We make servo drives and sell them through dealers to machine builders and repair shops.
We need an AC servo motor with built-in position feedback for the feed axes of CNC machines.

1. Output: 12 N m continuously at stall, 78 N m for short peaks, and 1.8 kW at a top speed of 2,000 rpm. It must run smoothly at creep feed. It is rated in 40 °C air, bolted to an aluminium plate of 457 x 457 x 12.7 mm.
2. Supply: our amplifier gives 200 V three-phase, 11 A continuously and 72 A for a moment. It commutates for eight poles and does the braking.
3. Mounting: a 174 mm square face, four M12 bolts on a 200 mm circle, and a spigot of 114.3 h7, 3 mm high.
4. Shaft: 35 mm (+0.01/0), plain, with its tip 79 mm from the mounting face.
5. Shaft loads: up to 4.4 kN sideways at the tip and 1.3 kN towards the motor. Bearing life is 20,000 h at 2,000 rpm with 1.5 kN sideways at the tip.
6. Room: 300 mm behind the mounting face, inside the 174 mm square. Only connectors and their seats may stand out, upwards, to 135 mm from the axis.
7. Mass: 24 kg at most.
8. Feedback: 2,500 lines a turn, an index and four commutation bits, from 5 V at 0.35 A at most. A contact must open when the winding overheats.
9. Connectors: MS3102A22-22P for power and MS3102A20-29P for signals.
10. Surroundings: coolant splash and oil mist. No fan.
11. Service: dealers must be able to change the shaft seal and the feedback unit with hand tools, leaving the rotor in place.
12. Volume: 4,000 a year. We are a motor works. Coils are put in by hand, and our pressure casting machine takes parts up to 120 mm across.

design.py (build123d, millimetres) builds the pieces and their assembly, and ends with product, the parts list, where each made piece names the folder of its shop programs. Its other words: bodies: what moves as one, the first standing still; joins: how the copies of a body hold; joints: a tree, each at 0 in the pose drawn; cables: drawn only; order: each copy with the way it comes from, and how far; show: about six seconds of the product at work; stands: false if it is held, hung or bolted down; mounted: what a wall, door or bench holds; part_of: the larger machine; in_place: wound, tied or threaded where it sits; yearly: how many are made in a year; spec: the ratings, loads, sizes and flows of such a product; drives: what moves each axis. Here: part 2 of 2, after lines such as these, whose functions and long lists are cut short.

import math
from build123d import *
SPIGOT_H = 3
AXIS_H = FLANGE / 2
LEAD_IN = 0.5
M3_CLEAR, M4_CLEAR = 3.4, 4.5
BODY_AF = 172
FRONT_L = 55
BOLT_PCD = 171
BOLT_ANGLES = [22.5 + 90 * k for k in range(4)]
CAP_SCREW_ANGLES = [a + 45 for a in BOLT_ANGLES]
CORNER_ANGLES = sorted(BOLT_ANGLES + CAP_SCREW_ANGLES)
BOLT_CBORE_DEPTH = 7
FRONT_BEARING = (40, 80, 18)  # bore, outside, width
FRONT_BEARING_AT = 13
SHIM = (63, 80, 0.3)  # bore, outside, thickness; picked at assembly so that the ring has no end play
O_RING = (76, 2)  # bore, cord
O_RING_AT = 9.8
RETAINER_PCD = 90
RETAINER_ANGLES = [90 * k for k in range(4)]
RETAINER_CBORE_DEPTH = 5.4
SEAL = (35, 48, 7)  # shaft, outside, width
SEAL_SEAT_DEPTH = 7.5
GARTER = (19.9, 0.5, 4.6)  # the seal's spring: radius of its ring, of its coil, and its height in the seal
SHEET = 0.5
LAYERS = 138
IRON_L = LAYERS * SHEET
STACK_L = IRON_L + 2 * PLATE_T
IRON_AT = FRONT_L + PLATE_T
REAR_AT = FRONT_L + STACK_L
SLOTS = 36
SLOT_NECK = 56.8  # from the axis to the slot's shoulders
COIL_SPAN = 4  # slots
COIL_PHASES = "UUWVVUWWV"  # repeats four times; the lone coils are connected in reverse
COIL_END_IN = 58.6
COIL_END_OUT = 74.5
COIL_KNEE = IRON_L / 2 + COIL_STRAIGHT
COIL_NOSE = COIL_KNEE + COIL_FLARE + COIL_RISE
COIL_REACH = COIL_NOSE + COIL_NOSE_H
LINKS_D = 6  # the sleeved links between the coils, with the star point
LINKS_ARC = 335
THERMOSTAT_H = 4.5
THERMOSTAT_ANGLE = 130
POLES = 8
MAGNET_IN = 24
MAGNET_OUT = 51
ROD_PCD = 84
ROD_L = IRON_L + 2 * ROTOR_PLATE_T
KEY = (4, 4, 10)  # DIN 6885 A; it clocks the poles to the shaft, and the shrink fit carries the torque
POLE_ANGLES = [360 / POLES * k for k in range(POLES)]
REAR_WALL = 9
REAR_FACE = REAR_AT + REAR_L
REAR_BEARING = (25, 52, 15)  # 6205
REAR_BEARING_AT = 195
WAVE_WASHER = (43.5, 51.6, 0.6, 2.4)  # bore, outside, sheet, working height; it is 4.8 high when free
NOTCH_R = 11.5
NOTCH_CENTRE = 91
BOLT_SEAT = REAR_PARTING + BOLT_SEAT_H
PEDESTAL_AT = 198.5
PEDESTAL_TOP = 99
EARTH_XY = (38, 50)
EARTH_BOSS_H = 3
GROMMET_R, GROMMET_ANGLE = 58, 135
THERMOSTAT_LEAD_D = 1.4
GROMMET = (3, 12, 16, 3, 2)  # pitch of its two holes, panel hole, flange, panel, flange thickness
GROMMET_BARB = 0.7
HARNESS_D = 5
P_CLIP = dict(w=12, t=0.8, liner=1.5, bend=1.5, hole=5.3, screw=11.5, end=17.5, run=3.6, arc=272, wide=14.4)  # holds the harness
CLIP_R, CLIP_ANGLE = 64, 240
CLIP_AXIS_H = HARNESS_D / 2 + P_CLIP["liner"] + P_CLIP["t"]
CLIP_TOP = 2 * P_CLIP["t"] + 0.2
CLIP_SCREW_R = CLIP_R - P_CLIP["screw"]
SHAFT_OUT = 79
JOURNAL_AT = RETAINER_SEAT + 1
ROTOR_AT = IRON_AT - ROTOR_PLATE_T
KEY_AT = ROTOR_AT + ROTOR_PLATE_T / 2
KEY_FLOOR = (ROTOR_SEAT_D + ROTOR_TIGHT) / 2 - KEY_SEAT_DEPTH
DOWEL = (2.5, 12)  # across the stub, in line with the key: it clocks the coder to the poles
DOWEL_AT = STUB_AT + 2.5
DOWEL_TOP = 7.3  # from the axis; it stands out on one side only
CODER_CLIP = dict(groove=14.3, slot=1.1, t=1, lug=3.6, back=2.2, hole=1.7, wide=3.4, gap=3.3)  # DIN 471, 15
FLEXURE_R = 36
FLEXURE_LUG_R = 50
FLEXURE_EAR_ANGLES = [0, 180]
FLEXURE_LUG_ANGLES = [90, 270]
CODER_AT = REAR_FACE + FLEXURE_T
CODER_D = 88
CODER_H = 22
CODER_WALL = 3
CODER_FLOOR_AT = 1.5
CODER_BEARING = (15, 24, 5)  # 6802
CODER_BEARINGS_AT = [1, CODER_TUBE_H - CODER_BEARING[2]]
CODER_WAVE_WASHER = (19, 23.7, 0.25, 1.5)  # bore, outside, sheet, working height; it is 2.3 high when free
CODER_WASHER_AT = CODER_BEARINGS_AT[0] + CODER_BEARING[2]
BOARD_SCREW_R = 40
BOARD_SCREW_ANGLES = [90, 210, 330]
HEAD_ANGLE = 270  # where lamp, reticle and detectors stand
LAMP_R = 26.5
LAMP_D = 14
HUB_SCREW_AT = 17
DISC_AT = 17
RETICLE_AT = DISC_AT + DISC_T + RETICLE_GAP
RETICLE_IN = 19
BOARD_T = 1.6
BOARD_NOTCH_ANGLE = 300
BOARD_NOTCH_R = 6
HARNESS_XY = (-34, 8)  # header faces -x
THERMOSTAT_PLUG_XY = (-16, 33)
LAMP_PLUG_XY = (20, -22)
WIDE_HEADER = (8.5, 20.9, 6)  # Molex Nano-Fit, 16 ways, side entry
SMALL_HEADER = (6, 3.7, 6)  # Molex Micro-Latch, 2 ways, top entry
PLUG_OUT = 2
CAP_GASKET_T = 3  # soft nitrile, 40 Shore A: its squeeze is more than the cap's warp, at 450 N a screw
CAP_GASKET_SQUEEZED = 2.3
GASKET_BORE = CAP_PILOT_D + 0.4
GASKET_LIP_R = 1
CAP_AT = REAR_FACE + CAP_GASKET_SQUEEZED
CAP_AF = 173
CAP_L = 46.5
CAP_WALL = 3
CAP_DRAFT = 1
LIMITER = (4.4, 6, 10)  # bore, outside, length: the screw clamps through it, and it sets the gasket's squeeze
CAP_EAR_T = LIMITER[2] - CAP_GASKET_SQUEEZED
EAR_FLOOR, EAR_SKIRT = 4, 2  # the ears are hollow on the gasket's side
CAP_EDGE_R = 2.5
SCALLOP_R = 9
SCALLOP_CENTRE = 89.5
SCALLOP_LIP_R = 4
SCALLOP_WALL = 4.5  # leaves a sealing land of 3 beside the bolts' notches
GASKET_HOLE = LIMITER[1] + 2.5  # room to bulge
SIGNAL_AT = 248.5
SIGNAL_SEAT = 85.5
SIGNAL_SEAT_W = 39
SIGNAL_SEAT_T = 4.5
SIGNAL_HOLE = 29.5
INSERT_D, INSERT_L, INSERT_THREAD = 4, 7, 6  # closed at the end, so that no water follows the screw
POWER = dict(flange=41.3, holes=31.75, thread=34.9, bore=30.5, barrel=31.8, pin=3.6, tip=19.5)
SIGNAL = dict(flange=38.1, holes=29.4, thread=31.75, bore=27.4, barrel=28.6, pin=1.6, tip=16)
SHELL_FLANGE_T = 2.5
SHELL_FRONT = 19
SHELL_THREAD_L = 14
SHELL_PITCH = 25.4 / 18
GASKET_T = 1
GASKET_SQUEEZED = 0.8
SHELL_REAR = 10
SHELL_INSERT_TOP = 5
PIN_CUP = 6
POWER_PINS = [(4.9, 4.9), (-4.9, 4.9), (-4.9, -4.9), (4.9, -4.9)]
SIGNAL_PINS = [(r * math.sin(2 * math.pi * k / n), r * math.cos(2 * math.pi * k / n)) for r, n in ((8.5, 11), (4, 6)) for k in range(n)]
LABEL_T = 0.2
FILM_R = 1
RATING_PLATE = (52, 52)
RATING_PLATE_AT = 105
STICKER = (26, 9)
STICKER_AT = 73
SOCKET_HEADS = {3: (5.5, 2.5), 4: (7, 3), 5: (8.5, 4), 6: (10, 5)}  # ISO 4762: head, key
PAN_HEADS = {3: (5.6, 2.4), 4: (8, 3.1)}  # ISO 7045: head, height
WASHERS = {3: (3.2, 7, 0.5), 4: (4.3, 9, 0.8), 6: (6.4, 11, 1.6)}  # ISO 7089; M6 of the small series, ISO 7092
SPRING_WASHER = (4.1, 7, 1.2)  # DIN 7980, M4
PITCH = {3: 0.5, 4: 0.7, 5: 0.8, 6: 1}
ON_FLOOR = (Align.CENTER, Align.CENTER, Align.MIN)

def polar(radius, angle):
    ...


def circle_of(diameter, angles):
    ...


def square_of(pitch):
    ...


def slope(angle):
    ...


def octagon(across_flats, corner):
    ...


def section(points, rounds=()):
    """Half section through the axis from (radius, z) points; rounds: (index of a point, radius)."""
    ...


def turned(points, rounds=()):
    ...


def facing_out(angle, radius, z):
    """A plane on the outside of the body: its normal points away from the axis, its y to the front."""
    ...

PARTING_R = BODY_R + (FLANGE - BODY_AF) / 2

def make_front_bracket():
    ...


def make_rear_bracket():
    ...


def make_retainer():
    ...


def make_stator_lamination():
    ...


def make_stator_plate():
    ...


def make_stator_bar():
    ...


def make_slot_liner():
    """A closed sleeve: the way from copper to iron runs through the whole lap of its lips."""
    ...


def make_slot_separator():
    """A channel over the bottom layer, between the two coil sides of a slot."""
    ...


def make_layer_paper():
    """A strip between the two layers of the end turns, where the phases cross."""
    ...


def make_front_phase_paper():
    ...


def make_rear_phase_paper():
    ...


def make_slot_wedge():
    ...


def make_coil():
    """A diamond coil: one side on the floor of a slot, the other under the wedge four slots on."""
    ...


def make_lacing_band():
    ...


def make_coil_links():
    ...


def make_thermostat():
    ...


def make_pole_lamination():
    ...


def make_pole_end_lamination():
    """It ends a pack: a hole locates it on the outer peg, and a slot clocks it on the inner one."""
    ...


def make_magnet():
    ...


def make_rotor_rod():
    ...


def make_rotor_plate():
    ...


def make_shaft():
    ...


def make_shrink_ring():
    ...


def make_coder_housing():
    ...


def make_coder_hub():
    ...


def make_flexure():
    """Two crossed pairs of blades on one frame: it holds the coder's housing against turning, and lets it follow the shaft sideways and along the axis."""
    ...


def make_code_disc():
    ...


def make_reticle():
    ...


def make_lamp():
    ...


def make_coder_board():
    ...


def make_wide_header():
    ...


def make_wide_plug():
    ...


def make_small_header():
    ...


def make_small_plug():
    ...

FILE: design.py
# ---------------------------------------------------------------- cap

def scalloped(across_flats, scallop, lip):
    """An octagon with a scallop at each corner."""
    with BuildSketch(mode=Mode.PRIVATE) as outline:
        RegularPolygon(across_flats / 2, 8, major_radius=False, rotation=22.5)
        with Locations(*circle_of(2 * SCALLOP_CENTRE, CORNER_ANGLES)):
            Circle(scallop, mode=Mode.SUBTRACT)
        fillet(outline.vertices(), lip)
    return outline.sketch


def cap_outside():
    with BuildPart(mode=Mode.PRIVATE) as block:
        extrude(scalloped(CAP_AF, SCALLOP_R, SCALLOP_LIP_R), amount=CAP_L, taper=CAP_DRAFT)
        fillet(block.faces().sort_by(Axis.Z)[-1].edges(), CAP_EDGE_R)
        extrude(octagon(CAP_AF, PARTING_R), amount=CAP_EAR_T, taper=CAP_DRAFT)
    return block.part


def cap_room():
    seat_back = SIGNAL_SEAT - SIGNAL_SEAT_T
    with BuildPart(mode=Mode.PRIVATE) as room:
        extrude(scalloped(CAP_AF - 2 * CAP_WALL, SCALLOP_R + SCALLOP_WALL, CAP_EDGE_R), amount=CAP_L - CAP_WALL, taper=CAP_DRAFT)
        fillet(room.faces().sort_by(Axis.Z)[-1].edges(), 1)
        with BuildSketch(Plane.XY.offset(CAP_L)):  # the wall is thicker under the receptacle
            with Locations((0, seat_back - CAP_L * slope(CAP_DRAFT) / 2 + 5)):
                Rectangle(SIGNAL_SEAT_W + 2 * SCALLOP_WALL, 10)
        extrude(amount=-CAP_L, taper=CAP_DRAFT, mode=Mode.SUBTRACT)
    return room.part


def cap_seat():
    """What the side core forms: the receptacle's flat seat, its hole and the four holes for the inserts."""
    seat = facing_out(90, SIGNAL_SEAT, SIGNAL_AT - CAP_AT)
    with BuildPart(mode=Mode.PRIVATE) as core:
        with BuildSketch(seat):
            RectangleRounded(SIGNAL_SEAT_W, SIGNAL_SEAT_W, 3)
        extrude(amount=5, taper=-10)
        with BuildSketch(seat):
            Circle(SIGNAL_HOLE / 2)
        extrude(amount=-SIGNAL_SEAT_T - 1, taper=CAP_DRAFT)
        with BuildSketch(seat):
            with Locations(*square_of(SIGNAL["holes"])):
                Circle(INSERT_D / 2)
        extrude(amount=-SIGNAL_SEAT_T - 1)
    return core.part


def cap_ear_cores():
    """A pocket under each ear, and the holes for the sleeves."""
    with BuildPart(mode=Mode.PRIVATE) as cores:
        with BuildSketch() as pockets:
            with Locations(*circle_of(2 * SCALLOP_CENTRE, CORNER_ANGLES)):
                Circle(SCALLOP_R + 0.5)
            RegularPolygon(CAP_AF / 2 - EAR_SKIRT, 8, major_radius=False, rotation=22.5, mode=Mode.INTERSECT)
            fillet(pockets.vertices(), 1.5)
        extrude(amount=CAP_EAR_T - EAR_FLOOR, taper=CAP_DRAFT)
        with Locations(*circle_of(BOLT_PCD, CAP_SCREW_ANGLES)):
            Cylinder(LIMITER[1] / 2, CAP_EAR_T, align=ON_FLOOR)
    return cores.part


def make_cap():
    with BuildPart() as cap:
        add(cap_outside())
        add(cap_room(), mode=Mode.SUBTRACT)
        add(cap_seat(), mode=Mode.SUBTRACT)
        add(cap_ear_cores(), mode=Mode.SUBTRACT)
    return cap.part


def make_cap_gasket():
    with BuildPart() as gasket:
        with BuildSketch() as flat:
            add(octagon(CAP_AF, PARTING_R))
            with Locations(*circle_of(2 * NOTCH_CENTRE, BOLT_ANGLES)):
                Circle(NOTCH_R, mode=Mode.SUBTRACT)
            fillet(flat.edges().filter_by(lambda e: e.geom_type == GeomType.CIRCLE and e.radius > PARTING_R + 1).vertices(), GASKET_LIP_R)
            Circle(GASKET_BORE / 2, mode=Mode.SUBTRACT)
            with Locations(*circle_of(BOLT_PCD, CAP_SCREW_ANGLES)):
                Circle(GASKET_HOLE / 2, mode=Mode.SUBTRACT)
        extrude(amount=CAP_GASKET_T)
    return gasket.part


def label(size):
    with BuildPart() as film:
        with BuildSketch():
            RectangleRounded(*size, FILM_R)
        extrude(amount=LABEL_T)
    return film.part


def make_rating_plate():
    return label(RATING_PLATE)


def make_sticker():
    return label(STICKER)


# ---------------------------------------------------------------- bought parts

def make_shell(size):
    """A box receptacle's shell; z = 0 is the underside of its flange."""
    top, thread, bore = SHELL_FLANGE_T + SHELL_FRONT, size["thread"] / 2, size["bore"] / 2
    with BuildPart() as shell:
        with BuildSketch():
            RectangleRounded(size["flange"], size["flange"], 3.5)
            with Locations(*square_of(size["holes"])):
                Circle(3.2 / 2, mode=Mode.SUBTRACT)
        extrude(amount=SHELL_FLANGE_T)
        revolve(section([(0, -SHELL_REAR), (size["barrel"] / 2, -SHELL_REAR), (size["barrel"] / 2, 0), (thread - 1, 0), (thread - 1, top - SHELL_THREAD_L - 1),
                         (thread, top - SHELL_THREAD_L), (thread, top - 2), (thread - 1, top - 1), (thread - 1, top), (0, top)]), Axis.Z)
        revolve(section([(0, -SHELL_REAR), (bore - 1.5, -SHELL_REAR), (bore - 1.5, SHELL_INSERT_TOP), (bore, SHELL_INSERT_TOP), (bore, top), (0, top)]), Axis.Z, mode=Mode.SUBTRACT)
        with BuildSketch(Plane.XZ):
            with Locations((thread, top - SHELL_THREAD_L / 2 - 1)):
                with GridLocations(0, SHELL_PITCH, 1, round((SHELL_THREAD_L - 2) / SHELL_PITCH)):
                    Trapezoid(7 / 8 * SHELL_PITCH, 0.54 * SHELL_PITCH, 60, rotation=90, align=(Align.CENTER, Align.MIN))
        revolve(axis=Axis.Z, mode=Mode.SUBTRACT)
        with Locations((0, bore - 0.3, SHELL_INSERT_TOP)):
            Box(2.4, 1.6, top - SHELL_INSERT_TOP - 2, align=ON_FLOOR)  # key
    return shell.part


def make_insulator(size, pins):
    with BuildPart() as insulator:
        with BuildSketch(Plane.XY.offset(-SHELL_REAR)):
            Circle(size["bore"] / 2 - 1.5)
            with Locations(*pins):
                Circle(size["pin"] / 2, mode=Mode.SUBTRACT)
        extrude(amount=SHELL_REAR + SHELL_INSERT_TOP)
    return insulator.part


def make_pin(size):
    with BuildPart() as pin:
        with Locations((0, 0, -SHELL_REAR - PIN_CUP)):
            Cylinder(size["pin"] / 2, SHELL_REAR + PIN_CUP + size["tip"], align=ON_FLOOR)
        fillet(pin.edges().sort_by(Axis.Z)[-1], 0.45 * size["pin"])
    return pin.part


def make_shell_gasket(size):
    with BuildPart() as gasket:
        with BuildSketch():
            RectangleRounded(size["flange"], size["flange"], 3.5)
            Circle(size["barrel"] / 2 + 0.3, mode=Mode.SUBTRACT)
            with Locations(*square_of(size["holes"])):
                Circle(M3_CLEAR / 2, mode=Mode.SUBTRACT)
        extrude(amount=GASKET_T)
    return gasket.part


def race_d(size):
    """Outside of a bearing's inner ring."""
    return size[0] + 0.32 * (size[1] - size[0])


def ball_row(size, play=0):
    """The ring that a bearing's balls sweep."""
    with BuildPart(mode=Mode.PRIVATE) as row:
        with Locations((0, 0, size[2] / 2)):
            Torus((size[0] + size[1]) / 4, 0.145 * (size[1] - size[0]) + play)
    return row.part


def make_inner_ring(size):
    with BuildPart() as ring:
        Cylinder(race_d(size) / 2, size[2], align=ON_FLOOR)
        Hole(size[0] / 2)
        chamfer(ring.edges().filter_by(GeomType.CIRCLE).group_by(SortBy.RADIUS)[0], size[2] / 20)
        add(ball_row(size, 0.02), mode=Mode.SUBTRACT)
    return ring.part


def make_outer_ring(size):
    """With balls, cage and both seals."""
    bore, outside, width = size
    lip, land, edge = race_d(size) / 2 + 0.1, outside / 2 - 0.1 * (outside - bore), width / 20
    with BuildPart() as ring:
        revolve(section([(lip, 0.3), (land, 0.3), (land, 0), (outside / 2 - edge, 0), (outside / 2, edge), (outside / 2, width - edge), (outside / 2 - edge, width),
                         (land, width), (land, width - 0.3), (lip, width - 0.3)]), Axis.Z)
        add(ball_row(size))
    return ring.part


def make_seal():
    r, h, w = SEAL[0] / 2, (SEAL[1] - SEAL[0]) / 2, SEAL[2]
    ring = [(0.93, 0), (1, 0.1), (1, 0.9), (0.93, 1), (0.76, 1), (0.72, 0.95), (0.72, 0.28)]
    lip = [(0.3, 0.28), (0.25, 0.42), (0.3, 0.56), (0.3, 0.76), (0.36, 0.8), (0.36, 0.88), (0.3, 0.95), (0.23, 0.95), (0, 0.72), (0.205, 0.28), (0.22, 0)]
    with BuildPart() as seal:
        with BuildSketch(Plane.XZ):
            with BuildLine():
                Polyline(*[(r + a * h, b * w) for a, b in ring], *[(r + a * w, b * w) for a, b in lip], close=True)
            make_face()
        revolve(axis=Axis.Z)
        add(make_garter_spring(), mode=Mode.SUBTRACT)
    return seal.part


def make_garter_spring():
    ring, coil, high = GARTER
    with BuildPart(mode=Mode.PRIVATE) as spring:
        with Locations((0, 0, high)):
            Torus(ring, coil)
    return spring.part


def make_key():
    wide, high, long = KEY
    with BuildPart() as key:
        with BuildSketch():
            SlotOverall(long, wide)
        extrude(amount=high)
        chamfer(key.faces().sort_by(Axis.Z)[0].edges() + key.faces().sort_by(Axis.Z)[-1].edges(), 0.2)
    return key.part


def make_dowel():
    with BuildPart() as dowel:
        Cylinder(DOWEL[0] / 2, DOWEL[1], align=ON_FLOOR)
        chamfer(dowel.edges().filter_by(GeomType.CIRCLE), DOWEL[0] / 10)
    return dowel.part


def make_wave_washer(size):
    bore, outside, sheet, high = size
    wave = (high - sheet) / 2
    rims = [Edge.make_spline([(*polar(d / 2, a), wave + wave * math.cos(math.radians(3 * a))) for a in range(0, 360, 10)], periodic=True) for d in (bore, outside)]
    with BuildPart() as washer:
        extrude(Face.make_surface_from_curves(*rims), amount=sheet, dir=(0, 0, 1))
    return washer.part


def make_circlip(size):
    inner, across = size["groove"] / 2, (size["gap"] + size["wide"]) / 2
    with BuildPart() as ring:
        with BuildSketch() as flat:
            with Locations((0, 0.2 * size["back"])):
                Circle(inner + 0.8 * size["back"])
            with Locations((-across, -0.6 * inner), (across, -0.6 * inner)):
                Rectangle(size["wide"], inner + size["lug"], align=(Align.CENTER, Align.MAX))
            Circle(inner + size["lug"], mode=Mode.INTERSECT)
            Circle(inner, mode=Mode.SUBTRACT)
            Rectangle(size["gap"], inner + 2 * size["lug"], align=(Align.CENTER, Align.MAX), mode=Mode.SUBTRACT)
            fillet(flat.vertices(), 0.15 * size["back"])
            down = math.sqrt((inner + size["lug"] - size["hole"]) ** 2 - across**2)
            with Locations((-across, -down), (across, -down)):
                Circle(size["hole"] / 2, mode=Mode.SUBTRACT)
        extrude(amount=size["t"])
    return ring.part


def make_grommet():
    """Slit to its two holes, so that it goes round leads that have their plug; the slit lies shut."""
    pitch, hole, flange, panel, lip = GROMMET
    barb, tip = hole / 2 + GROMMET_BARB, -panel - 2 * lip
    with BuildPart() as grommet:
        revolve(section([(0, lip), (flange / 2, lip), (flange / 2, 0), (hole / 2, 0), (hole / 2, -panel), (barb, -panel), (barb, -panel - LEAD_IN),
                         (hole / 2 - GROMMET_BARB, tip), (0, tip)], [(1, 0.4 * lip)]), Axis.Z)
        with GridLocations(0, pitch, 1, 2):
            Hole(THERMOSTAT_LEAD_D / 2)
    return grommet.part


TERMINAL = dict(hole=4.3, ring=8.5, t=0.8, neck=7.8, sleeve_l=10.5, barrel=4, barrel_l=4.8, sleeve=4.9)


def make_terminal():
    size = TERMINAL
    with BuildPart() as terminal:
        with BuildSketch():
            Circle(size["ring"] / 2)
            Rectangle(size["neck"] - 0.2, 0.85 * size["barrel"], align=(Align.MIN, Align.CENTER))
            Circle(size["hole"] / 2, mode=Mode.SUBTRACT)
        extrude(amount=size["t"])
        with BuildSketch(Plane.YZ.offset(size["neck"] - 0.8)):
            with Locations((0, size["barrel"] / 2)):
                Circle(size["barrel"] / 2)
                Circle(size["barrel"] / 2 - size["t"], mode=Mode.SUBTRACT)
        extrude(amount=size["barrel_l"])
    return terminal.part


def make_terminal_sleeve():
    size = TERMINAL
    with BuildPart() as sleeve:
        with BuildSketch(Plane.YZ.offset(size["neck"])):
            with Locations((0, size["barrel"] / 2)):
                Circle(size["sleeve"] / 2)
                Circle(size["barrel"] / 2 + 0.03, mode=Mode.SUBTRACT)
        extrude(amount=size["sleeve_l"])
    return sleeve.part


def shank(size, length):
    return turned([(0, 0), (size / 2, 0), (size / 2, 0.1 * size - length), (0.4 * size, -length), (0, -length)])


def make_cap_screw(size, length):
    head, key = SOCKET_HEADS[size]
    with BuildPart() as screw:
        Cylinder(head / 2, size, align=ON_FLOOR)
        chamfer(screw.edges().sort_by(Axis.Z)[-1], 0.08 * size)
        add(shank(size, length))
        with BuildSketch(Plane.XY.offset(size)):
            RegularPolygon(key / 2, 6, major_radius=False)
        extrude(amount=-0.55 * size, mode=Mode.SUBTRACT)
    return screw.part


def make_pan_screw(size, length):
    head, high = PAN_HEADS[size]
    with BuildPart() as screw:
        Cylinder(head / 2, high, align=ON_FLOOR)
        fillet(screw.edges().sort_by(Axis.Z)[-1], 0.55 * high)
        add(shank(size, length))
        with BuildSketch(Plane.XY.offset(high)):
            Rectangle(0.55 * head, 0.12 * head)
            Rectangle(0.12 * head, 0.55 * head)
        extrude(amount=-0.6 * high, mode=Mode.SUBTRACT)
    return screw.part


def make_insert():
    with BuildPart() as insert:
        Cylinder(INSERT_D / 2, INSERT_L, align=(Align.CENTER, Align.CENTER, Align.MAX))
        Hole(3 / 2, INSERT_THREAD)
    return insert.part


def make_ring(size):
    bore, outside, thick = size
    with BuildPart() as ring:
        Cylinder(outside / 2, thick, align=ON_FLOOR)
        Hole(bore / 2)
    return ring.part


def make_spring_washer():
    """Pressed flat."""
    bore, outside, thick = SPRING_WASHER
    with BuildPart() as washer:
        add(make_ring(SPRING_WASHER))
        with Locations(Location((outside / 2, 0, thick / 2), (30, 0, 0))):
            Box(outside / 2, 0.25, 4 * thick, mode=Mode.SUBTRACT)
    return washer.part


def make_o_ring():
    with BuildPart() as ring:
        Torus(sum(O_RING) / 2, O_RING[1] / 2)
    return ring.part


def make_clip_band():
    size, t = P_CLIP, P_CLIP["t"]
    loop, bend = CLIP_AXIS_H - t / 2, size["bend"] + t / 2
    fall = math.degrees(math.asin((CLIP_AXIS_H - CLIP_TOP + t / 2 - bend) / (loop + bend)))
    knee = polar(loop + bend, fall)[0]
    with BuildPart() as band:
        with BuildLine(Plane.XZ) as path:
            Line((size["end"], t / 2), (0, t / 2))
            CenterArc((0, CLIP_AXIS_H), loop, -90, -270 - fall)
            CenterArc((knee, CLIP_TOP - t / 2 + bend), bend, 180 - fall, 90 + fall)
            Line((knee, CLIP_TOP - t / 2), (size["end"], CLIP_TOP - t / 2))
        with BuildSketch(Plane(origin=(size["end"], 0, t / 2), x_dir=(0, 1, 0), z_dir=(-1, 0, 0))):
            Rectangle(size["w"], t)
        sweep(path=path.line)
        with Locations((size["screw"], 0)):
            Hole(size["hole"] / 2)
        fillet(band.edges().filter_by(Axis.Z).group_by(Axis.X)[-1], 0.4 * size["w"])
    return band.part


def make_clip_liner():
    size, t = P_CLIP, P_CLIP["t"]
    with BuildPart() as liner:
        with BuildSketch(Plane.YZ) as channel:  # it grips the band's edges
            with Locations((0, size["liner"] / 2)):
                Rectangle(size["wide"], 2 * t + size["liner"])
            with Locations((0, t / 2)):
                Rectangle(size["w"] + 0.1, t + 0.1, mode=Mode.SUBTRACT)
            with Locations((0, -0.5)):
                Rectangle(size["w"] - 4, 1.2, mode=Mode.SUBTRACT)
        extrude(amount=size["run"])
        revolve(channel.sketch, axis=Axis((0, 0, CLIP_AXIS_H), (0, 1, 0)), revolution_arc=size["arc"])
        split(bisect_by=Plane.XY)
    return liner.part


# ---------------------------------------------------------------- assembly

MOTOR = Plane(origin=(0, 0, AXIS_H), x_dir=(-1, 0, 0), z_dir=(0, 1, 0)).location
OVER = Rot(180, 0, 0)
SLOT_ANGLES = [360 / SLOTS * k for k in range(SLOTS)]
IRON_MID = IRON_AT + IRON_L / 2
BOARD_TOP = CODER_AT + CODER_H + BOARD_T
WALL_AT = REAR_FACE - REAR_WALL
POWER_SEAT = MOTOR * facing_out(90, PEDESTAL_TOP, PEDESTAL_AT).location
SIGNAL_SEAT_AT = MOTOR * facing_out(90, SIGNAL_SEAT, SIGNAL_AT).location
ON_GASKET = Pos(0, 0, GASKET_SQUEEZED)
GASKET_SINK = (GASKET_SQUEEZED - GASKET_T) / 2
CAP_GASKET_SINK = (CAP_GASKET_SQUEEZED - CAP_GASKET_T) / 2
SLOT_PHASES = [COIL_PHASES[(k + 2) % len(COIL_PHASES)] for k in range(SLOTS)]  # of the coil whose nose is over each slot
PHASE_CHANGES = [k for k in range(SLOTS) if SLOT_PHASES[k] != SLOT_PHASES[(k + 1) % SLOTS]]
PACK = LAYERS - 1  # pegged laminations in a pole


def at(station, angle=0, radius=0):
    return MOTOR * Rot(0, 0, angle) * Pos(radius, 0, station)


def coil_angles(phase):
    return [a for a, its in zip(SLOT_ANGLES, SLOT_PHASES) if its == phase]


if __name__ == "__main__":
    stator_lamination, stator_plate, stator_bar = make_stator_lamination(), make_stator_plate(), make_stator_bar()
    liner, wedge, coil, band = make_slot_liner(), make_slot_wedge(), make_coil(), make_lacing_band()
    separator, layer_paper, front_paper, rear_paper = make_slot_separator(), make_layer_paper(), make_front_phase_paper(), make_rear_phase_paper()
    pole_lamination, pole_end = make_pole_lamination(), make_pole_end_lamination()
    magnet, rod, rotor_plate = make_magnet(), make_rotor_rod(), make_rotor_plate()
    coder_inner, coder_outer = make_inner_ring(CODER_BEARING), make_outer_ring(CODER_BEARING)
    power_pin, signal_pin, insert = make_pin(POWER), make_pin(SIGNAL), make_insert()
    small_header, small_plug = make_small_header(), make_small_plug()
    front_bolt, rear_bolt, retainer_screw, cap_screw = make_cap_screw(6, 60), make_cap_screw(6, 90), make_cap_screw(5, 16), make_cap_screw(4, 20)
    long_m3, short_m3 = make_pan_screw(3, 8), make_pan_screw(3, 6)
    washer_m3, washer_m4, washer_m6 = make_ring(WASHERS[3]), make_ring(WASHERS[4]), make_ring(WASHERS[6])
    spring_washer, limiter = make_spring_washer(), make_ring(LIMITER)
    earth = MOTOR * Pos(*EARTH_XY, WALL_AT - EARTH_BOSS_H) * Rot(0, 180, 0) * Rot(0, 0, -90)
    clip = at(REAR_FACE, CLIP_ANGLE, CLIP_R) * Rot(0, 0, 180)
    assembly = Compound(children=[
        at(0) * make_front_bracket(),  # Front bracket-1
        at(REAR_AT) * make_rear_bracket(),  # Rear bracket-1
        at(-SPIGOT_H) * make_retainer(),  # Retainer-1
        at(O_RING_AT) * make_o_ring(),  # Retainer O-ring-1
        at(FRONT_BEARING_AT - SHIM[2]) * make_ring(SHIM),  # Bearing shim-1
        at(SEAL_SEAT_DEPTH - SPIGOT_H) * OVER * make_seal(),  # Shaft seal-1
        at(SEAL_SEAT_DEPTH - SPIGOT_H) * OVER * make_garter_spring(),  # Shaft seal spring-1
        *[at(RETAINER_CBORE_DEPTH - SPIGOT_H, a, RETAINER_PCD / 2) * OVER * retainer_screw for a in RETAINER_ANGLES],  # Retainer screw
        *[at(BOLT_CBORE_DEPTH, a, BOLT_PCD / 2) * OVER * front_bolt for a in BOLT_ANGLES],  # Front bolt
        *[at(REAR_AT + BOLT_SEAT, a, BOLT_PCD / 2) * washer_m6 for a in BOLT_ANGLES],  # Rear bolt washer
        *[at(REAR_AT + BOLT_SEAT + WASHERS[6][2], a, BOLT_PCD / 2) * rear_bolt for a in BOLT_ANGLES],  # Rear bolt
        at(IRON_AT) * OVER * stator_plate,  # Stator end plate-1
        at(IRON_AT + IRON_L) * stator_plate,  # Stator end plate-2
        *[at(FRONT_L, a, BOLT_PCD / 2) * stator_bar for a in CORNER_ANGLES],  # Stator bar
        *[at(IRON_AT + k * SHEET) * stator_lamination for k in range(LAYERS)],  # Stator lamination
        *[at(IRON_MID, a) * liner for a in SLOT_ANGLES],  # Slot liner
        *[at(IRON_MID, a) * separator for a in SLOT_ANGLES],  # Slot separator
        *[MOTOR * facing_out(a, SLOT_NECK, IRON_MID).location * wedge for a in SLOT_ANGLES],  # Slot wedge

        *[at(IRON_MID, a) * coil for a in coil_angles("U")],  # Phase U coil
        *[at(IRON_MID, a) * coil for a in coil_angles("V")],  # Phase V coil
        *[at(IRON_MID, a) * coil for a in coil_angles("W")],  # Phase W coil
        *[at(IRON_MID + z) * layer_paper for z in (-COIL_NOSE, COIL_KNEE)],  # Layer paper
        *[at(IRON_MID, SLOT_ANGLES[k]) * front_paper for k in PHASE_CHANGES],  # Front phase paper
        *[at(IRON_MID, SLOT_ANGLES[k]) * rear_paper for k in PHASE_CHANGES],  # Rear phase paper
        at(IRON_MID - COIL_NOSE) * OVER * band,  # Lacing band-1
        at(IRON_MID + COIL_NOSE) * band,  # Lacing band-2
        at(IRON_MID + COIL_REACH, THERMOSTAT_ANGLE, (COIL_END_IN + COIL_END_OUT) / 2) * make_thermostat(),  # Thermostat-1
        at(IRON_MID + COIL_REACH, THERMOSTAT_ANGLE + (360 - LINKS_ARC) / 2) * make_coil_links(),  # Coil links-1
        at(0) * make_shaft(),  # Shaft-1
        MOTOR * facing_out(0, KEY_FLOOR, KEY_AT).location * Rot(0, 0, 90) * make_key(),  # Rotor key-1
        MOTOR * facing_out(0, DOWEL_TOP - DOWEL[1], DOWEL_AT).location * make_dowel(),  # Coder dowel-1
        at(ROTOR_AT) * rotor_plate,  # Rotor end plate-1
        at(IRON_AT + IRON_L) * rotor_plate,  # Rotor end plate-2
        *[at(ROTOR_AT, a, ROD_PCD / 2) * rod for a in POLE_ANGLES],  # Rotor rod
        *[at(IRON_AT + k * SHEET, a) * pole_lamination for a in POLE_ANGLES for k in range(PACK)],  # Pole lamination
        *[at(IRON_AT + PACK * SHEET, a) * pole_end for a in POLE_ANGLES],  # Pole end lamination
        *[at(IRON_AT, a + 180 / POLES, (MAGNET_IN + MAGNET_OUT) / 2) * magnet for a in POLE_ANGLES],  # Magnet
        at(FRONT_BEARING_AT) * make_inner_ring(FRONT_BEARING),  # Front bearing inner ring-1
        at(FRONT_BEARING_AT) * make_outer_ring(FRONT_BEARING),  # Front bearing outer ring-1
        at(JOURNAL_AT) * make_shrink_ring(),  # Shrink ring-1
        at(REAR_BEARING_AT) * make_inner_ring(REAR_BEARING),  # Rear bearing inner ring-1
        at(REAR_BEARING_AT) * make_outer_ring(REAR_BEARING),  # Rear bearing outer ring-1
        at(REAR_BEARING_AT + REAR_BEARING[2]) * make_wave_washer(WAVE_WASHER),  # Wave washer-1
        at(WALL_AT + GROMMET[3], GROMMET_ANGLE, GROMMET_R) * make_grommet(),  # Grommet-1
        earth * make_terminal(),  # Earth terminal-1
        earth * make_terminal_sleeve(),  # Earth terminal sleeve-1
        earth * Pos(0, 0, TERMINAL["t"]) * spring_washer,  # Spring washer-1
        earth * Pos(0, 0, TERMINAL["t"] + SPRING_WASHER[2]) * make_pan_screw(4, 10),  # Earth screw-1
        POWER_SEAT * Pos(0, 0, GASKET_SINK) * make_shell_gasket(POWER),  # Power gasket-1
        POWER_SEAT * ON_GASKET * make_shell(POWER),  # Power receptacle-1
        POWER_SEAT * ON_GASKET * make_insulator(POWER, POWER_PINS),  # Power insulator-1
        *[POWER_SEAT * ON_GASKET * Pos(x, y) * power_pin for x, y in POWER_PINS],  # Power pin
        *[POWER_SEAT * ON_GASKET * Pos(x, y, SHELL_FLANGE_T) * long_m3 for x, y in square_of(POWER["holes"])],  # Receptacle screw
        at(CODER_AT) * make_coder_housing(),  # Coder housing-1
        at(CODER_AT) * make_coder_hub(),  # Coder hub-1
        *[at(CODER_AT + z) * coder_inner for z in CODER_BEARINGS_AT],  # Coder bearing inner ring
        *[at(CODER_AT + z) * coder_outer for z in CODER_BEARINGS_AT],  # Coder bearing outer ring
        at(CODER_AT + CODER_WASHER_AT) * make_wave_washer(CODER_WAVE_WASHER),  # Coder wave washer-1
        at(CODER_AT + CODER_BEARINGS_AT[0] - CODER_CLIP["t"]) * make_circlip(CODER_CLIP),  # Coder circlip-1
        at(CODER_AT + HUB_SCREW_AT) * make_cap_screw(4, 12),  # Hub screw-1
        at(CODER_AT + DISC_AT) * make_code_disc(),  # Code disc-1
        at(CODER_AT + RETICLE_AT, HEAD_ANGLE, RETICLE_IN) * make_reticle(),  # Reticle-1
        at(CODER_AT + CODER_FLOOR_AT + CODER_WALL, HEAD_ANGLE, LAMP_R) * make_lamp(),  # Coder lamp-1
        at(REAR_FACE) * make_flexure(),  # Flexure-1
        *[at(REAR_FACE, a, FLEXURE_R) * OVER * short_m3 for a in FLEXURE_EAR_ANGLES],  # Coder screw
        *[at(CODER_AT + WASHERS[3][2], a, FLEXURE_LUG_R) * short_m3 for a in FLEXURE_LUG_ANGLES],  # Coder screw
        *[at(CODER_AT, a, FLEXURE_LUG_R) * washer_m3 for a in FLEXURE_LUG_ANGLES],  # Flexure washer
        at(CODER_AT + CODER_H) * make_coder_board(),  # Coder board-1
        *[at(BOARD_TOP, a, BOARD_SCREW_R) * long_m3 for a in BOARD_SCREW_ANGLES],  # Board screw
        at(BOARD_TOP) * Pos(*HARNESS_XY) * make_wide_header(),  # Harness header-1
        at(BOARD_TOP) * Pos(*HARNESS_XY) * make_wide_plug(),  # Harness plug-1
        at(BOARD_TOP) * Pos(*THERMOSTAT_PLUG_XY) * small_header,  # Thermostat header-1
        at(BOARD_TOP) * Pos(*LAMP_PLUG_XY) * small_header,  # Lamp header-1
        *[at(BOARD_TOP) * Pos(*xy) * small_plug for xy in (THERMOSTAT_PLUG_XY, LAMP_PLUG_XY)],  # Lead plug
        clip * make_clip_band(),  # Harness clip-1
        clip * make_clip_liner(),  # Harness clip liner-1
        at(REAR_FACE + CLIP_TOP, CLIP_ANGLE, CLIP_SCREW_R) * make_cap_screw(5, 10),  # Clip screw-1
        at(REAR_FACE + CAP_GASKET_SINK) * make_cap_gasket(),  # Cap gasket-1
        at(CAP_AT) * make_cap(),  # Cap-1
        *[at(CAP_AT + CAP_EAR_T, a, BOLT_PCD / 2) * washer_m4 for a in CAP_SCREW_ANGLES],  # Cap washer
        *[at(REAR_FACE, a, BOLT_PCD / 2) * limiter for a in CAP_SCREW_ANGLES],  # Cap sleeve
        *[at(CAP_AT + CAP_EAR_T + WASHERS[4][2], a, BOLT_PCD / 2) * spring_washer for a in CAP_SCREW_ANGLES],  # Spring washer
        *[at(CAP_AT + CAP_EAR_T + WASHERS[4][2] + SPRING_WASHER[2], a, BOLT_PCD / 2) * cap_screw for a in CAP_SCREW_ANGLES],  # Cap screw
        *[SIGNAL_SEAT_AT * Pos(x, y) * insert for x, y in square_of(SIGNAL["holes"])],  # Cap insert
        SIGNAL_SEAT_AT * Pos(0, 0, GASKET_SINK) * make_shell_gasket(SIGNAL),  # Signal gasket-1
        SIGNAL_SEAT_AT * ON_GASKET * make_shell(SIGNAL),  # Signal receptacle-1
        SIGNAL_SEAT_AT * ON_GASKET * make_insulator(SIGNAL, SIGNAL_PINS),  # Signal insulator-1
        *[SIGNAL_SEAT_AT * ON_GASKET * Pos(x, y) * signal_pin for x, y in SIGNAL_PINS],  # Signal pin
        *[SIGNAL_SEAT_AT * ON_GASKET * Pos(x, y, SHELL_FLANGE_T) * long_m3 for x, y in square_of(SIGNAL["holes"])],  # Receptacle screw
        MOTOR * facing_out(90, BODY_AF / 2, RATING_PLATE_AT).location * make_rating_plate(),  # Rating plate-1
        MOTOR * facing_out(90, BODY_AF / 2, STICKER_AT).location * make_sticker(),  # Sticker-1
    ])


def copies(name, count, first=1):
    return [f"{name}-{k}" for k in range(first, first + count)]


def point(x, y, station):
    return [-x, station, AXIS_H + y]


def lead(d, finish, *way):
    """A lead through (x, y, station), (direction) pairs in the motor's own axes."""
    return {"d": d, "finish": finish, "through": [["housing", point(*p), [-u[0], u[2], u[1]]] for p, u in way]}


def made(folder, material, finish, **more):
    return {"folder": folder, "material": material, "finish": finish, **more}


def bought(name, material, finish, grams, **more):
    return {"bought": name, "material": material, "finish": finish, "grams": grams, **more}


def put(names, way=None, travel=None):
    names = [names] if isinstance(names, str) else names
    return {"put": names, "from": way, "travel": travel} if way else {"put": names}


FRONT, BACK, UP = [0, -1, 0], [0, 1, 0], [0, 0, 1]
COILS = [f"Phase {phase} coil-{coil_angles(phase).index(a) + 1}" for a in SLOT_ANGLES for phase in "UVW" if a in coil_angles(phase)]
WIRE = "enamelled copper winding wire 2 x 1.06 mm, class F, 12 turns, 200 V 11 A"
SHAFT_SEAL = "rotary shaft seal 35 x 48 x 7, type A, nbr"
PHASE_PAPER = "phase insulator, aramid paper 0.25 mm, class F"
HARNESS_CLIP = "P-clip 5 mm, band 12 wide, rubber-lined steel, M5"
POWER_RECEPTACLE = "box receptacle MS3102A22-22P, 4 pins, 500 V 46 A"
SIGNAL_RECEPTACLE = "box receptacle MS3102A20-29P, 17 pins, 13 A"
NOSE_R, NOSE_AT = (COIL_END_IN + COIL_END_OUT) / 2, IRON_MID + COIL_REACH
GROMMET_XY = polar(GROMMET_R, GROMMET_ANGLE)
NOTCH_XY = polar(CODER_D / 2 - BOARD_NOTCH_R + 1.5, BOARD_NOTCH_ANGLE)
LEAD_BEND = 10  # each power lead lies in a loop, so that the receptacle can be lifted 30 mm to solder it
LOOP_R, BEND_R = 60, 20  # the harness lies in a loop round the coder, so that the cap can be laid aside
POWER_CUPS = PEDESTAL_TOP + GASKET_SQUEEZED - SHELL_REAR - PIN_CUP
SIGNAL_CUPS = SIGNAL_SEAT + GASKET_SQUEEZED - SHELL_REAR - PIN_CUP
PLUG_TOP = BOARD_TOP + SMALL_HEADER[2] + PLUG_OUT
HARNESS_Z = BOARD_TOP + WIDE_HEADER[2] / 2


def phase_lead(angle, pin, finish):
    x, y = POWER_PINS[pin]
    start, end = polar(NOSE_R, angle), PEDESTAL_AT - y
    low, turn = start[1] - LEAD_BEND, NOSE_AT + LINKS_D + LEAD_BEND
    bend = (end - turn) / 2
    return lead(3, finish, ((*start, turn - LEAD_BEND), (0, 0, 1)), ((start[0], low, turn), (0, -1, 0)), ((start[0], low - bend, turn + bend), (0, 0, 1)),
                ((start[0], low, end), (0, 1, 0)), ((x, POWER_CUPS - LEAD_BEND, end), (0, 1, 0)), ((x, POWER_CUPS, end), (0, 1, 0)))


def earth_lead():
    """The longest of the four, so that it is the last to tear."""
    (x, y), (pin_x, pin_y), z = EARTH_XY, POWER_PINS[3], WALL_AT - EARTH_BOSS_H - TERMINAL["barrel"] / 2
    low, end = y - TERMINAL["neck"] - TERMINAL["sleeve_l"], PEDESTAL_AT - pin_y
    return lead(3, "green plastic", ((x, y - TERMINAL["neck"] - TERMINAL["barrel_l"], z), (0, -1, 0)), ((x, low, z), (0, -1, 0)), ((x, low - LEAD_BEND, z - LEAD_BEND), (0, 0, -1)),
                ((x, low, z - 2 * LEAD_BEND), (0, 1, 0)), (((x + pin_x) / 2, y, end - LEAD_BEND), (-1, 0.6, 0.5)), ((pin_x, POWER_CUPS - LEAD_BEND, end), (0, 1, 0)),
                ((pin_x, POWER_CUPS, end), (0, 1, 0)))


def round_coder(radius, angle, z, dz=0):
    return (*polar(radius, angle), z), (*polar(1, angle + 90), dz)


def beside(xy, dx, dy):
    return xy[0] + dx, xy[1] + dy


def halfway(a, b):
    return (a[0] + b[0]) / 2, (a[1] + b[1]) / 2


def thermostat_lead(side):
    apart = polar(side * GROMMET[0] / 2, GROMMET_ANGLE - 90)
    switch, wall, plug = beside(polar(NOSE_R, THERMOSTAT_ANGLE), *apart), beside(GROMMET_XY, *apart), beside(THERMOSTAT_PLUG_XY, side, 0)
    return lead(THERMOSTAT_LEAD_D, "yellow plastic", ((*switch, NOSE_AT + THERMOSTAT_H), (0, 0, 1)), ((*wall, WALL_AT - 10), (0, 0, 1)), ((*wall, PLUG_TOP - 3), (0, 0, 1)),
                ((*halfway(wall, plug), PLUG_TOP + 10 + side), (1, -0.3, 0)), ((*plug, PLUG_TOP), (0, 0, -1)))


def lamp_lead(side, finish):
    notch, plug = beside(NOTCH_XY, side, side / 2), beside(LAMP_PLUG_XY, side, 0)
    return lead(1.1, finish, ((LAMP_D / 2, side - LAMP_R, CODER_AT + 9), (1, -0.3, 0)), ((*notch, CODER_AT + CODER_H - 2), (0, 0, 1)), ((*notch, PLUG_TOP), (0, 0, 1)),
                ((*halfway(notch, plug), PLUG_TOP + 6), (0, 1, 0)), ((*plug, PLUG_TOP), (0, 0, -1)))


def pole_pack(k):
    """The die presses each lamination onto the pegs of the one before."""
    first, *others = copies("Pole lamination", PACK, k * PACK + 1) + [f"Pole end lamination-{k + 1}"]
    return {"group": f"pole {k + 1}", "steps": [put(first), *[put(lamination, BACK, 2) for lamination in others]]}


product = {
    "name": "AC servo motor, 174 mm flange, 12 N m",
    "yearly": 4000,
    "pieces": {
        "Front bracket": made("front_bracket", "aluminium A356", "aluminium"),  # its flanks are painted black and only face, spigot and inside stay bare
        "Rear bracket": made("rear_bracket", "aluminium A356", "black paint"),  # its inside, seats and earth boss are masked and stay bare
        "Retainer": made("retainer", "mild steel S235", "blackened steel"),
        # the stack is painted as a whole, so end plates and laminations are black on their outer edges only
        "Stator end plate": made("stator_plate", "mild steel S235", "black paint"),
        "Stator bar": made("stator_bar", "mild steel S235", "steel"),
        "Stator lamination": made("stator_lamination", "electrical steel M400-50A", "black paint", inside="steel"),
        "Slot wedge": made("slot_wedge", "card", "#e8dcb0 plastic"),
        "Shaft": made("shaft", "steel C45", "bright steel"),
        "Shrink ring": made("shrink_ring", "steel C45", "bright steel"),
        "Rotor end plate": made("rotor_plate", "stainless steel 303", "stainless steel"),
        "Rotor rod": made("rotor_rod", "steel C45", "steel"),
        "Pole lamination": made("pole_lamination", "electrical steel M400-50A", "steel"),
        "Pole end lamination": made("pole_end_lamination", "electrical steel M400-50A", "steel"),
        "Coder housing": made("coder_housing", "aluminium A380", "aluminium"),
        "Coder hub": made("coder_hub", "stainless steel 303", "stainless steel"),
        "Flexure": made("flexure", "stainless spring steel 301", "stainless steel", flexible=True),
        "Coder board": made("coder_board", "FR4", "green"),
        "Cap": made("cap", "PBT-GF30 V0", "#e01418 plastic"),
        "Cap gasket": made("cap_gasket", "rubber NBR", "black rubber"),
        "Rating plate": made("rating_plate", "PET", "#dfe6ea plastic"),
        "Sticker": made("sticker", "PET", "white plastic"),
        "Slot liner": bought("slot liner, aramid paper 0.25 mm, class F", "aramid paper", "#e8dcb0 plastic", 0.85),
        "Slot separator": bought("slot separator, aramid paper 0.25 mm, class F", "aramid paper", "#e8dcb0 plastic", 0.17),
        "Layer paper": bought("aramid paper tape 18 x 0.25 mm, class F", "aramid paper", "#e8dcb0 plastic", 1.8),
        "Front phase paper": bought(PHASE_PAPER, "aramid paper", "#e8dcb0 plastic", 0.14, flexible=True),
        "Rear phase paper": bought(PHASE_PAPER, "aramid paper", "#e8dcb0 plastic", 0.14, flexible=True),
        "Phase U coil": bought(WIRE, "copper", "copper", 57),
        "Phase V coil": bought(WIRE, "copper", "copper", 57),
        "Phase W coil": bought(WIRE, "copper", "copper", 57),
        "Coil links": bought("enamelled copper wire in glass sleeving, class F, with a crimped star point", "copper", "#d9c89a fabric", 55),
        "Lacing band": bought("glass lacing tape 3 mm", "glass fabric", "white fabric", 1),
        "Thermostat": bought("bimetal winding thermostat, 140 C, opens when hot, 2.5 A", "steel in an insulating cap", "white plastic", 2),
        "Magnet": bought("ferrite block magnet 68.5 x 27 x 17, ground to 0.1 and chamfered, Y30H-2, 0.405 T, 320 kA/m", "ferrite", "#3a3a3c paint", 154),
        "Front bearing inner ring": bought("ball bearing 6208-2RS, 40 x 80 x 18", "bearing steel", "bright steel", 115),
        "Front bearing outer ring": bought("ball bearing 6208-2RS, 40 x 80 x 18", "bearing steel", "bright steel", 255),
        "Rear bearing inner ring": {"bought": "BEARING 6205"},
        "Rear bearing outer ring": {"bought": "BEARING 6205"},
        "Coder bearing inner ring": {"bought": "BEARING 6802"},
        "Coder bearing outer ring": {"bought": "BEARING 6802"},
        "Shaft seal": bought(SHAFT_SEAL, "rubber", "black rubber", 12.5),
        "Shaft seal spring": bought(SHAFT_SEAL, "spring steel", "bright steel", 0.5),
        "Retainer O-ring": {"bought": "ORING 76x2"},
        "Bearing shim": bought("shim ring 63 x 80 x 0.3, steel, DIN 988", "steel", "bright steel", 4.5),
        "Wave washer": bought("wave spring washer for bearing 6205, 51.6 x 43.5 x 0.6, 100 N", "spring steel", "bright steel", 2.85, flexible=True),
        "Coder wave washer": bought("wave spring washer for bearing 6802, 23.7 x 19 x 0.25, 25 N", "spring steel", "bright steel", 0.31, flexible=True),
        "Rotor key": bought("parallel key DIN6885 A 4 x 4 x 10, steel C45", "steel C45", "bright steel", 1.15),
        "Coder dowel": {"bought": "ISO2338 2.5x12"},
        "Coder circlip": bought("shaft circlip DIN 471 15 x 1, groove 14.3 x 1.1", "spring steel", "blackened spring steel", 0.718),
        "Grommet": bought("push-in split rubber grommet for a 12 mm hole, two leads of 1.4, 3 mm panel", "rubber", "black rubber", 1.4),
        "Earth terminal": bought("crimp ring terminal M4, blue, 1.5-2.5 mm2", "copper, tinned", "tin", 0.74),
        "Earth terminal sleeve": bought("crimp ring terminal M4, blue, 1.5-2.5 mm2", "pvc", "blue plastic", 0.09),
        "Power receptacle": bought(POWER_RECEPTACLE, "aluminium", "#5f695c paint", 22),
        "Power insulator": bought(POWER_RECEPTACLE, "diallyl phthalate", "#26302c plastic", 13),
        "Power pin": bought(POWER_RECEPTACLE, "brass, silver plated", "silver", 3),
        "Power gasket": bought("receptacle gasket, shell 22, nitrile", "rubber NBR", "black rubber", 1),
        "Signal receptacle": bought(SIGNAL_RECEPTACLE, "aluminium", "#555a44 paint", 19),
        "Signal insulator": bought(SIGNAL_RECEPTACLE, "diallyl phthalate", "#26302c plastic", 10),
        "Signal pin": bought(SIGNAL_RECEPTACLE, "brass, silver plated", "silver", 0.6),
        "Signal gasket": bought("receptacle gasket, shell 20, nitrile", "rubber NBR", "black rubber", 0.9),
        "Code disc": bought("chrome-on-glass code disc 68 x 18 x 1.5 with a flat, seven tracks: 2500 lines, five-slit index, clear, four of Gray code", "glass", "clear", 12.7),
        "Reticle": bought("chrome-on-glass reticle 20 x 16 x 1, ten windows: four gratings a quarter line apart, five-slit index, five clear", "glass", "clear", 0.8),
        "Coder lamp": bought("infrared LED 880 nm with collimating lens, 1.5 V 50 mA", "steel and glass", "nickel", 3),
        "Harness header": bought("Molex Nano-Fit header, 16 ways, side entry, keyed, 105 C", "LCP", "black plastic", 1.8),
        "Harness plug": bought("Molex Nano-Fit plug, 16 ways, keyed, 105 C", "PA66", "black plastic", 1),
        "Thermostat header": bought("Molex Micro-Latch header, 2 ways, keyed, 105 C", "PA66", "white plastic", 0.15),
        "Lamp header": bought("Molex Micro-Latch header, 2 ways, keyed, 105 C", "PA66", "white plastic", 0.15),
        "Lead plug": bought("Molex Micro-Latch plug, 2 ways, keyed, 105 C", "PA66", "white plastic", 0.1),
        "Front bolt": {"bought": "ISO4762 M6x60", "finish": "blackened steel"},
        "Rear bolt": {"bought": "ISO4762 M6x90", "finish": "blackened steel"},
        "Rear bolt washer": bought("plain washer ISO 7092 M6, small series, 6.4 x 11 x 1.6", "steel", "blackened steel", 0.79),
        "Retainer screw": {"bought": "ISO4762 M5x16", "finish": "blackened steel"},
        "Hub screw": {"bought": "ISO4762 M4x12"},
        "Cap screw": {"bought": "ISO4762 M4x20", "finish": "blackened steel"},
        "Cap washer": {"bought": "ISO7089 M4", "finish": "blackened steel"},
        "Cap sleeve": bought("compression limiter for M4, 4.4 x 6 x 10, knurled", "brass", "brass", 1.1),
        "Cap insert": bought("closed-end heat-set insert M3 x 7, knurled", "brass", "brass", 0.4,
                             threads=[{"male": False, "d": 3, "pitch": PITCH[3], "from": [0, 0, 0], "to": [0, 0, -INSERT_THREAD]}]),
        "Spring washer": bought("spring lock washer M4, DIN 7980, square section, 4.1 x 7 x 1.2", "zinc steel", "blackened steel", 0.188),
        "Harness clip": bought(HARNESS_CLIP, "zinc steel", "zinc steel", 4.2),
        "Harness clip liner": bought(HARNESS_CLIP, "rubber", "black rubber", 0.6),
        "Clip screw": {"bought": "ISO4762 M5x10"},
        "Earth screw": {"bought": "ISO7045 M4x10"},
        "Receptacle screw": {"bought": "ISO7045 M3x8", "finish": "blackened steel"},
        "Board screw": {"bought": "ISO7045 M3x8"},
        "Coder screw": {"bought": "ISO7045 M3x6"},
        "Flexure washer": {"bought": "ISO7089 M3"},
    },
    "bodies": {
        "housing": ["Front bracket-1"],
        "rotor": ["Shaft-1", *copies("Rotor end plate", 2), *copies("Rotor rod", POLES), *copies("Pole lamination", POLES * PACK), *copies("Pole end lamination", POLES),
                  *copies("Magnet", POLES), "Rotor key-1", "Front bearing inner ring-1", "Rear bearing inner ring-1", "Shrink ring-1", "Coder dowel-1",
                  "Coder hub-1", "Hub screw-1", "Code disc-1", "Coder circlip-1", *copies("Coder bearing inner ring", 2)],
    },
    "joins": [
        *[[bar, plate, "weld"] for bar in copies("Stator bar", 8) for plate in copies("Stator end plate", 2)],  # TIG, in the chamfer round each bar's end, ground flush
        # liquid gasket seals both ends of the stack: a closed bead round the register, and one round each bolt hole
        ["Front bracket-1", "Stator end plate-1", "glue"],
        ["Rear bracket-1", "Stator end plate-2", "glue"],
        # the varnish bonds papers, coils and wedges to all that they touch; one neighbour of each is named
        *[[liner, "Stator lamination-1", "glue"] for liner in copies("Slot liner", SLOTS)],
        *[[coil, f"Slot liner-{(k + COIL_SPAN // 2) % SLOTS + 1}", "glue"] for k, coil in enumerate(COILS)],
        *[[piece, liner, "glue"] for name in ("Slot wedge", "Slot separator") for piece, liner in zip(copies(name, SLOTS), copies("Slot liner", SLOTS))],
        *[[paper, COILS[0], "glue"] for paper in copies("Layer paper", 2)],
        *[[f"{end} phase paper-{n}", COILS[k], "glue"] for end in ("Front", "Rear") for n, k in enumerate(PHASE_CHANGES, 1)],
        *[[band, COILS[0], "tie"] for band in copies("Lacing band", 2)],  # round all the coils
        ["Coil links-1", COILS[0], "solder"],  # the links join the twelve coils of each phase in series
        ["Thermostat-1", COILS[THERMOSTAT_ANGLE * SLOTS // 360], "glue"],
        *[[rod, plate, "press"] for rod in copies("Rotor rod", POLES) for plate in copies("Rotor end plate", 2)],
        *[[plate, "Shaft-1", "press"] for plate in copies("Rotor end plate", 2)],  # shrunk on
        ["Rotor key-1", "Shaft-1", "press"],
        ["Coder dowel-1", "Shaft-1", "press"],
        # each pole's laminations hold by their pegs, and resin bonds poles, magnets and plates; two neighbours of each magnet are named
        *[[f"Magnet-{k + 1}", piece, "glue"] for k in range(POLES) for piece in (f"Pole lamination-{k * PACK + PACK // 2}", "Rotor end plate-1")],
        ["Front bearing inner ring-1", "Shaft-1", "press"],
        ["Rear bearing inner ring-1", "Shaft-1", "press"],
        ["Shrink ring-1", "Shaft-1", "press"],
        ["Shaft seal-1", "Retainer-1", "press"],
        ["Grommet-1", "Rear bracket-1", "snap"],
        *[[ring, "Coder hub-1", "press"] for ring in copies("Coder bearing inner ring", 2)],
        *[[ring, "Coder housing-1", "glue"] for ring in copies("Coder bearing outer ring", 2)],  # it cures with the wave washer's preload on
        ["Coder circlip-1", "Coder hub-1", "snap"],
        ["Code disc-1", "Coder hub-1", "glue"],
        ["Reticle-1", "Coder housing-1", "glue"],
        ["Coder lamp-1", "Coder housing-1", "glue"],
        *[[header, "Coder board-1", "solder"] for header in ("Harness header-1", "Thermostat header-1", "Lamp header-1")],
        # the plugs hold by their contacts and a friction lock, and pull off by hand
        ["Harness plug-1", "Harness header-1", "press"],
        ["Lead plug-1", "Thermostat header-1", "press"],
        ["Lead plug-2", "Lamp header-1", "press"],
        *[[insert, "Cap-1", "press"] for insert in copies("Cap insert", 4) + copies("Cap sleeve", 4)],  # pressed in hot
        # screws without a spring washer take medium-strength thread lock
        ["Hub screw-1", "Shaft-1", "glue"],
        *[[screw, "Front bracket-1", "glue"] for screw in copies("Retainer screw", 4)],
        *[[bolt, f"Stator bar-{2 * k + 1}", "glue"] for end in ("Front bolt", "Rear bolt") for k, bolt in enumerate(copies(end, 4))],
        *[[screw, "Coder housing-1", "glue"] for screw in copies("Board screw", 3) + copies("Coder screw", 2)],
        *[[screw, "Rear bracket-1", "glue"] for screw in copies("Coder screw", 2, 3) + copies("Receptacle screw", 4) + ["Clip screw-1"]],
        *[[screw, insert, "glue"] for screw, insert in zip(copies("Receptacle screw", 4, 5), copies("Cap insert", 4))],
        ["Rating plate-1", "Stator end plate-2", "glue"],
        ["Sticker-1", f"Stator lamination-{round((STICKER_AT - IRON_AT) / SHEET)}", "glue"],
    ],
    "joints": [{"name": "shaft", "type": "hinge", "on": "housing", "moves": "rotor", "at": [0, 0, AXIS_H], "axis": FRONT}],
    "drives": [{"joint": "shaft", "by": [COILS[0], "Magnet-1"], "rated": 12, "peak": 78, "speed": 12000, "brake": False}],
    # Supply: the amplifier in the machine's cabinet holds the fuses and the current limit, and gives 200 V three-phase, 11 A at stall and 72 A for a moment, to power pins A, B, C; D is earth.
    # Supply: the control gives 5 V, 0.35 A at most, through the signal receptacle and the harness to the coder's board, which feeds the lamp with up to 50 mA and keeps its light constant.
    # Coder: A, B, Z as line-driver pairs and C1, C2, C4, C8 leave by the harness; the thermostat's pair passes over the board into the same harness.
    # Stop: the amplifier drops its contactor and shorts the phases through resistors. There is no brake and no fan.
    "cables": [
        phase_lead(80, 0, "red plastic"),
        phase_lead(90, 2, "black plastic"),
        phase_lead(100, 1, "white plastic"),
        earth_lead(),
        thermostat_lead(-1),
        thermostat_lead(1),
        lamp_lead(-1, "red plastic"),
        lamp_lead(1, "black plastic"),
        lead(HARNESS_D, "grey plastic", ((HARNESS_XY[0] - WIDE_HEADER[0] / 2 - PLUG_OUT, HARNESS_XY[1], HARNESS_Z), (-1, 0, 0)), round_coder(CLIP_R, 190, HARNESS_Z - 8, -0.5),
             *[round_coder(CLIP_R, CLIP_ANGLE + way * 7, REAR_FACE + CLIP_AXIS_H) for way in (-1, 1)], round_coder(CLIP_R, 300, HARNESS_Z - 8, 0.3), round_coder(LOOP_R, 0, HARNESS_Z),
             ((BEND_R + 4, SIGNAL_CUPS - BEND_R - 8, SIGNAL_AT), (-1, 0, 0)),
             ((0, SIGNAL_CUPS - 4, SIGNAL_AT), (0, 1, 0)), ((0, SIGNAL_CUPS, SIGNAL_AT), (0, 1, 0))),
    ],
    "order": [
        {"group": "stator", "steps": [
            put("Stator end plate-1"),
            put(copies("Stator bar", 8), BACK, 20),
            *[put(lamination, BACK, STACK_L) for lamination in copies("Stator lamination", LAYERS)],
            put("Stator end plate-2", BACK, 20),
            put(copies("Slot liner", SLOTS), BACK, 90),
            put(copies("Slot separator", SLOTS), BACK, 90),
            # wound on formers and drawn in through the slots' mouths, each separator after the bottom layer; the liners' lips are folded last
            *[{"put": [coil], "in_place": "wound"} for coil in COILS],
            {"put": copies("Layer paper", 2), "in_place": "threaded"},
            {"put": copies("Front phase paper", len(PHASE_CHANGES)) + copies("Rear phase paper", len(PHASE_CHANGES)), "in_place": "threaded"},
            put(copies("Slot wedge", SLOTS), BACK, 110),
            {"put": ["Coil links-1"], "in_place": "tied"},
            {"put": copies("Lacing band", 2), "in_place": "wound"},
            put("Thermostat-1", BACK, 20)]},
        put("@stator"),
        {"group": "rear end", "steps": [
            put("Rear bracket-1"),
            put(["Earth terminal-1", "Earth terminal sleeve-1"], FRONT, 90),
            put("Spring washer-1", FRONT, 90),
            put("Earth screw-1", FRONT, 100),
            put("Wave washer-1", FRONT, 90)]},  # grease keeps it in its seat
        put("@rear end", BACK, 40),
        put(copies("Rear bolt washer", 4), BACK, 30),
        put(copies("Rear bolt", 4), BACK, 110),
        put("Grommet-1", BACK, 20),  # the thermostat's leads and plug have come through the open hole
        # the power leads are fed up, soldered and laid in their loops through the open bore, before the rotor goes in
        put("Power gasket-1", UP, 20),
        put(["Power receptacle-1", "Power insulator-1", *copies("Power pin", 4)], UP, 30),
        put(copies("Receptacle screw", 4), UP, 35),
        *[pole_pack(k) for k in range(POLES)],
        {"group": "pole pack", "steps": [
            put("Rotor end plate-1"),
            put(copies("Rotor rod", POLES), BACK, 20),
            *[put(f"@pole {k + 1}", BACK, ROD_L) for k in range(POLES)],
            put(copies("Magnet", POLES), BACK, ROD_L),
            put("Rotor end plate-2", BACK, 20)]},
        {"group": "front cover", "steps": [put("Retainer-1"), put(["Shaft seal-1", "Shaft seal spring-1"], FRONT, 20), put("Retainer O-ring-1", BACK, 15)]},
        {"group": "rotor", "steps": [
            put("Shaft-1"),
            put("Rotor key-1", [-1, 0, 0], 10),
            put("Coder dowel-1", [-1, 0, 0], 15),
            put("@pole pack", BACK, 200),  # it is then magnetised, north on the dowel's side, and balanced, which have no step of their own
            put(["Rear bearing inner ring-1", "Rear bearing outer ring-1"], BACK, 50),
            put("Front bracket-1", FRONT, 140),
            put(["Front bearing inner ring-1", "Front bearing outer ring-1"], FRONT, 120),
            put("Shrink ring-1", FRONT, 100),
            put("Bearing shim-1", FRONT, 100),
            put("@front cover", FRONT, 100),
            put(copies("Retainer screw", 4), FRONT, 30)]},
        put("@rotor", FRONT, 210),  # lowered between centres against the magnets' pull; the rear centre comes up through the bracket's shaft hole
        put(copies("Front bolt", 4), FRONT, 80),
        {"group": "board", "steps": [put("Coder board-1"), put(["Harness header-1", "Thermostat header-1", "Lamp header-1"], BACK, 15)]},
        {"group": "disc", "steps": [put("Coder hub-1"), put("Code disc-1", BACK, 15), put(["Coder bearing inner ring-2", "Coder bearing outer ring-2"], FRONT, 25)]},
        {"group": "pulse coder", "steps": [
            put("Coder housing-1"),
            put("Coder lamp-1", BACK, 25),
            put("@disc", BACK, 35),
            put("Coder wave washer-1", FRONT, 20),
            put(["Coder bearing inner ring-1", "Coder bearing outer ring-1"], FRONT, 15),
            put("Coder circlip-1", FRONT, 15),
            put("Reticle-1", BACK, 15),
            put("@board", BACK, 20),
            put(copies("Board screw", 3), BACK, 20),
            put("Lead plug-2", BACK, 15),
            put("Flexure-1", FRONT, 15),
            put(copies("Coder screw", 2), FRONT, 15)]},
        put("@pulse coder", BACK, 40),
        put("Hub screw-1", BACK, 35),  # the dowel holds the hub while it is tightened
        put(copies("Flexure washer", 2), BACK, 40),
        put(copies("Coder screw", 2, 3), BACK, 45),
        put("Lead plug-1", BACK, 15),
        put("Cap gasket-1", BACK, 45),
        {"group": "cap", "steps": [  # the harness is soldered to the receptacle on the bench, and its plug passes the cap's hole
            put("Cap-1"),
            put(copies("Cap sleeve", 4), FRONT, 15),
            put(copies("Cap insert", 4), UP, 15),
            put("Signal gasket-1", UP, 20),
            put(["Signal receptacle-1", "Signal insulator-1", *copies("Signal pin", len(SIGNAL_PINS))], UP, 30),
            put(copies("Receptacle screw", 4, 5), UP, 35)]},
        put("Harness plug-1", [1, 0, 0], 15),
        put(["Harness clip-1", "Harness clip liner-1"], BACK, 40),
        put("Clip screw-1", BACK, 45),
        put("@cap", BACK, 50),
        put(copies("Cap washer", 4), BACK, 50),
        put(copies("Spring washer", 4, 2), BACK, 50),
        put(copies("Cap screw", 4), BACK, 65),
        put(["Rating plate-1", "Sticker-1"], UP, 20),
    ],
    "show": [
        {"move": {"shaft": 90}, "seconds": 0.8},
        {"move": {"shaft": -180}, "seconds": 1.2},
        {"move": {"shaft": 1080}, "seconds": 2.5},
        {"move": {"shaft": 0}, "seconds": 2},
    ],
    "stands": False,  # it is bolted to the machine by its flange
    "mounted": ["Front bracket-1"],
    "part_of": "feed axis of a CNC machine",
    "spec": {
        "size": [174, 349, 208],
        "grams": 21000,
        "volts": 200,
        "watts": 1800,
        "mates": [["Front bracket-1", "PCD 200"]],
        # limit loads; at 2,000 rpm without pause the bearings last 20,000 h under 1,500 N at the tip
        "loads": [{"on": "Shaft-1", "newtons": 4400, "way": [0, 0, -1], "at": [0, -SHAFT_OUT, AXIS_H]},
                  {"on": "Shaft-1", "newtons": 1300, "way": BACK, "at": [0, -SHAFT_OUT, AXIS_H]},
                  {"joint": "shaft", "newton_metres": 78}],
    },
}
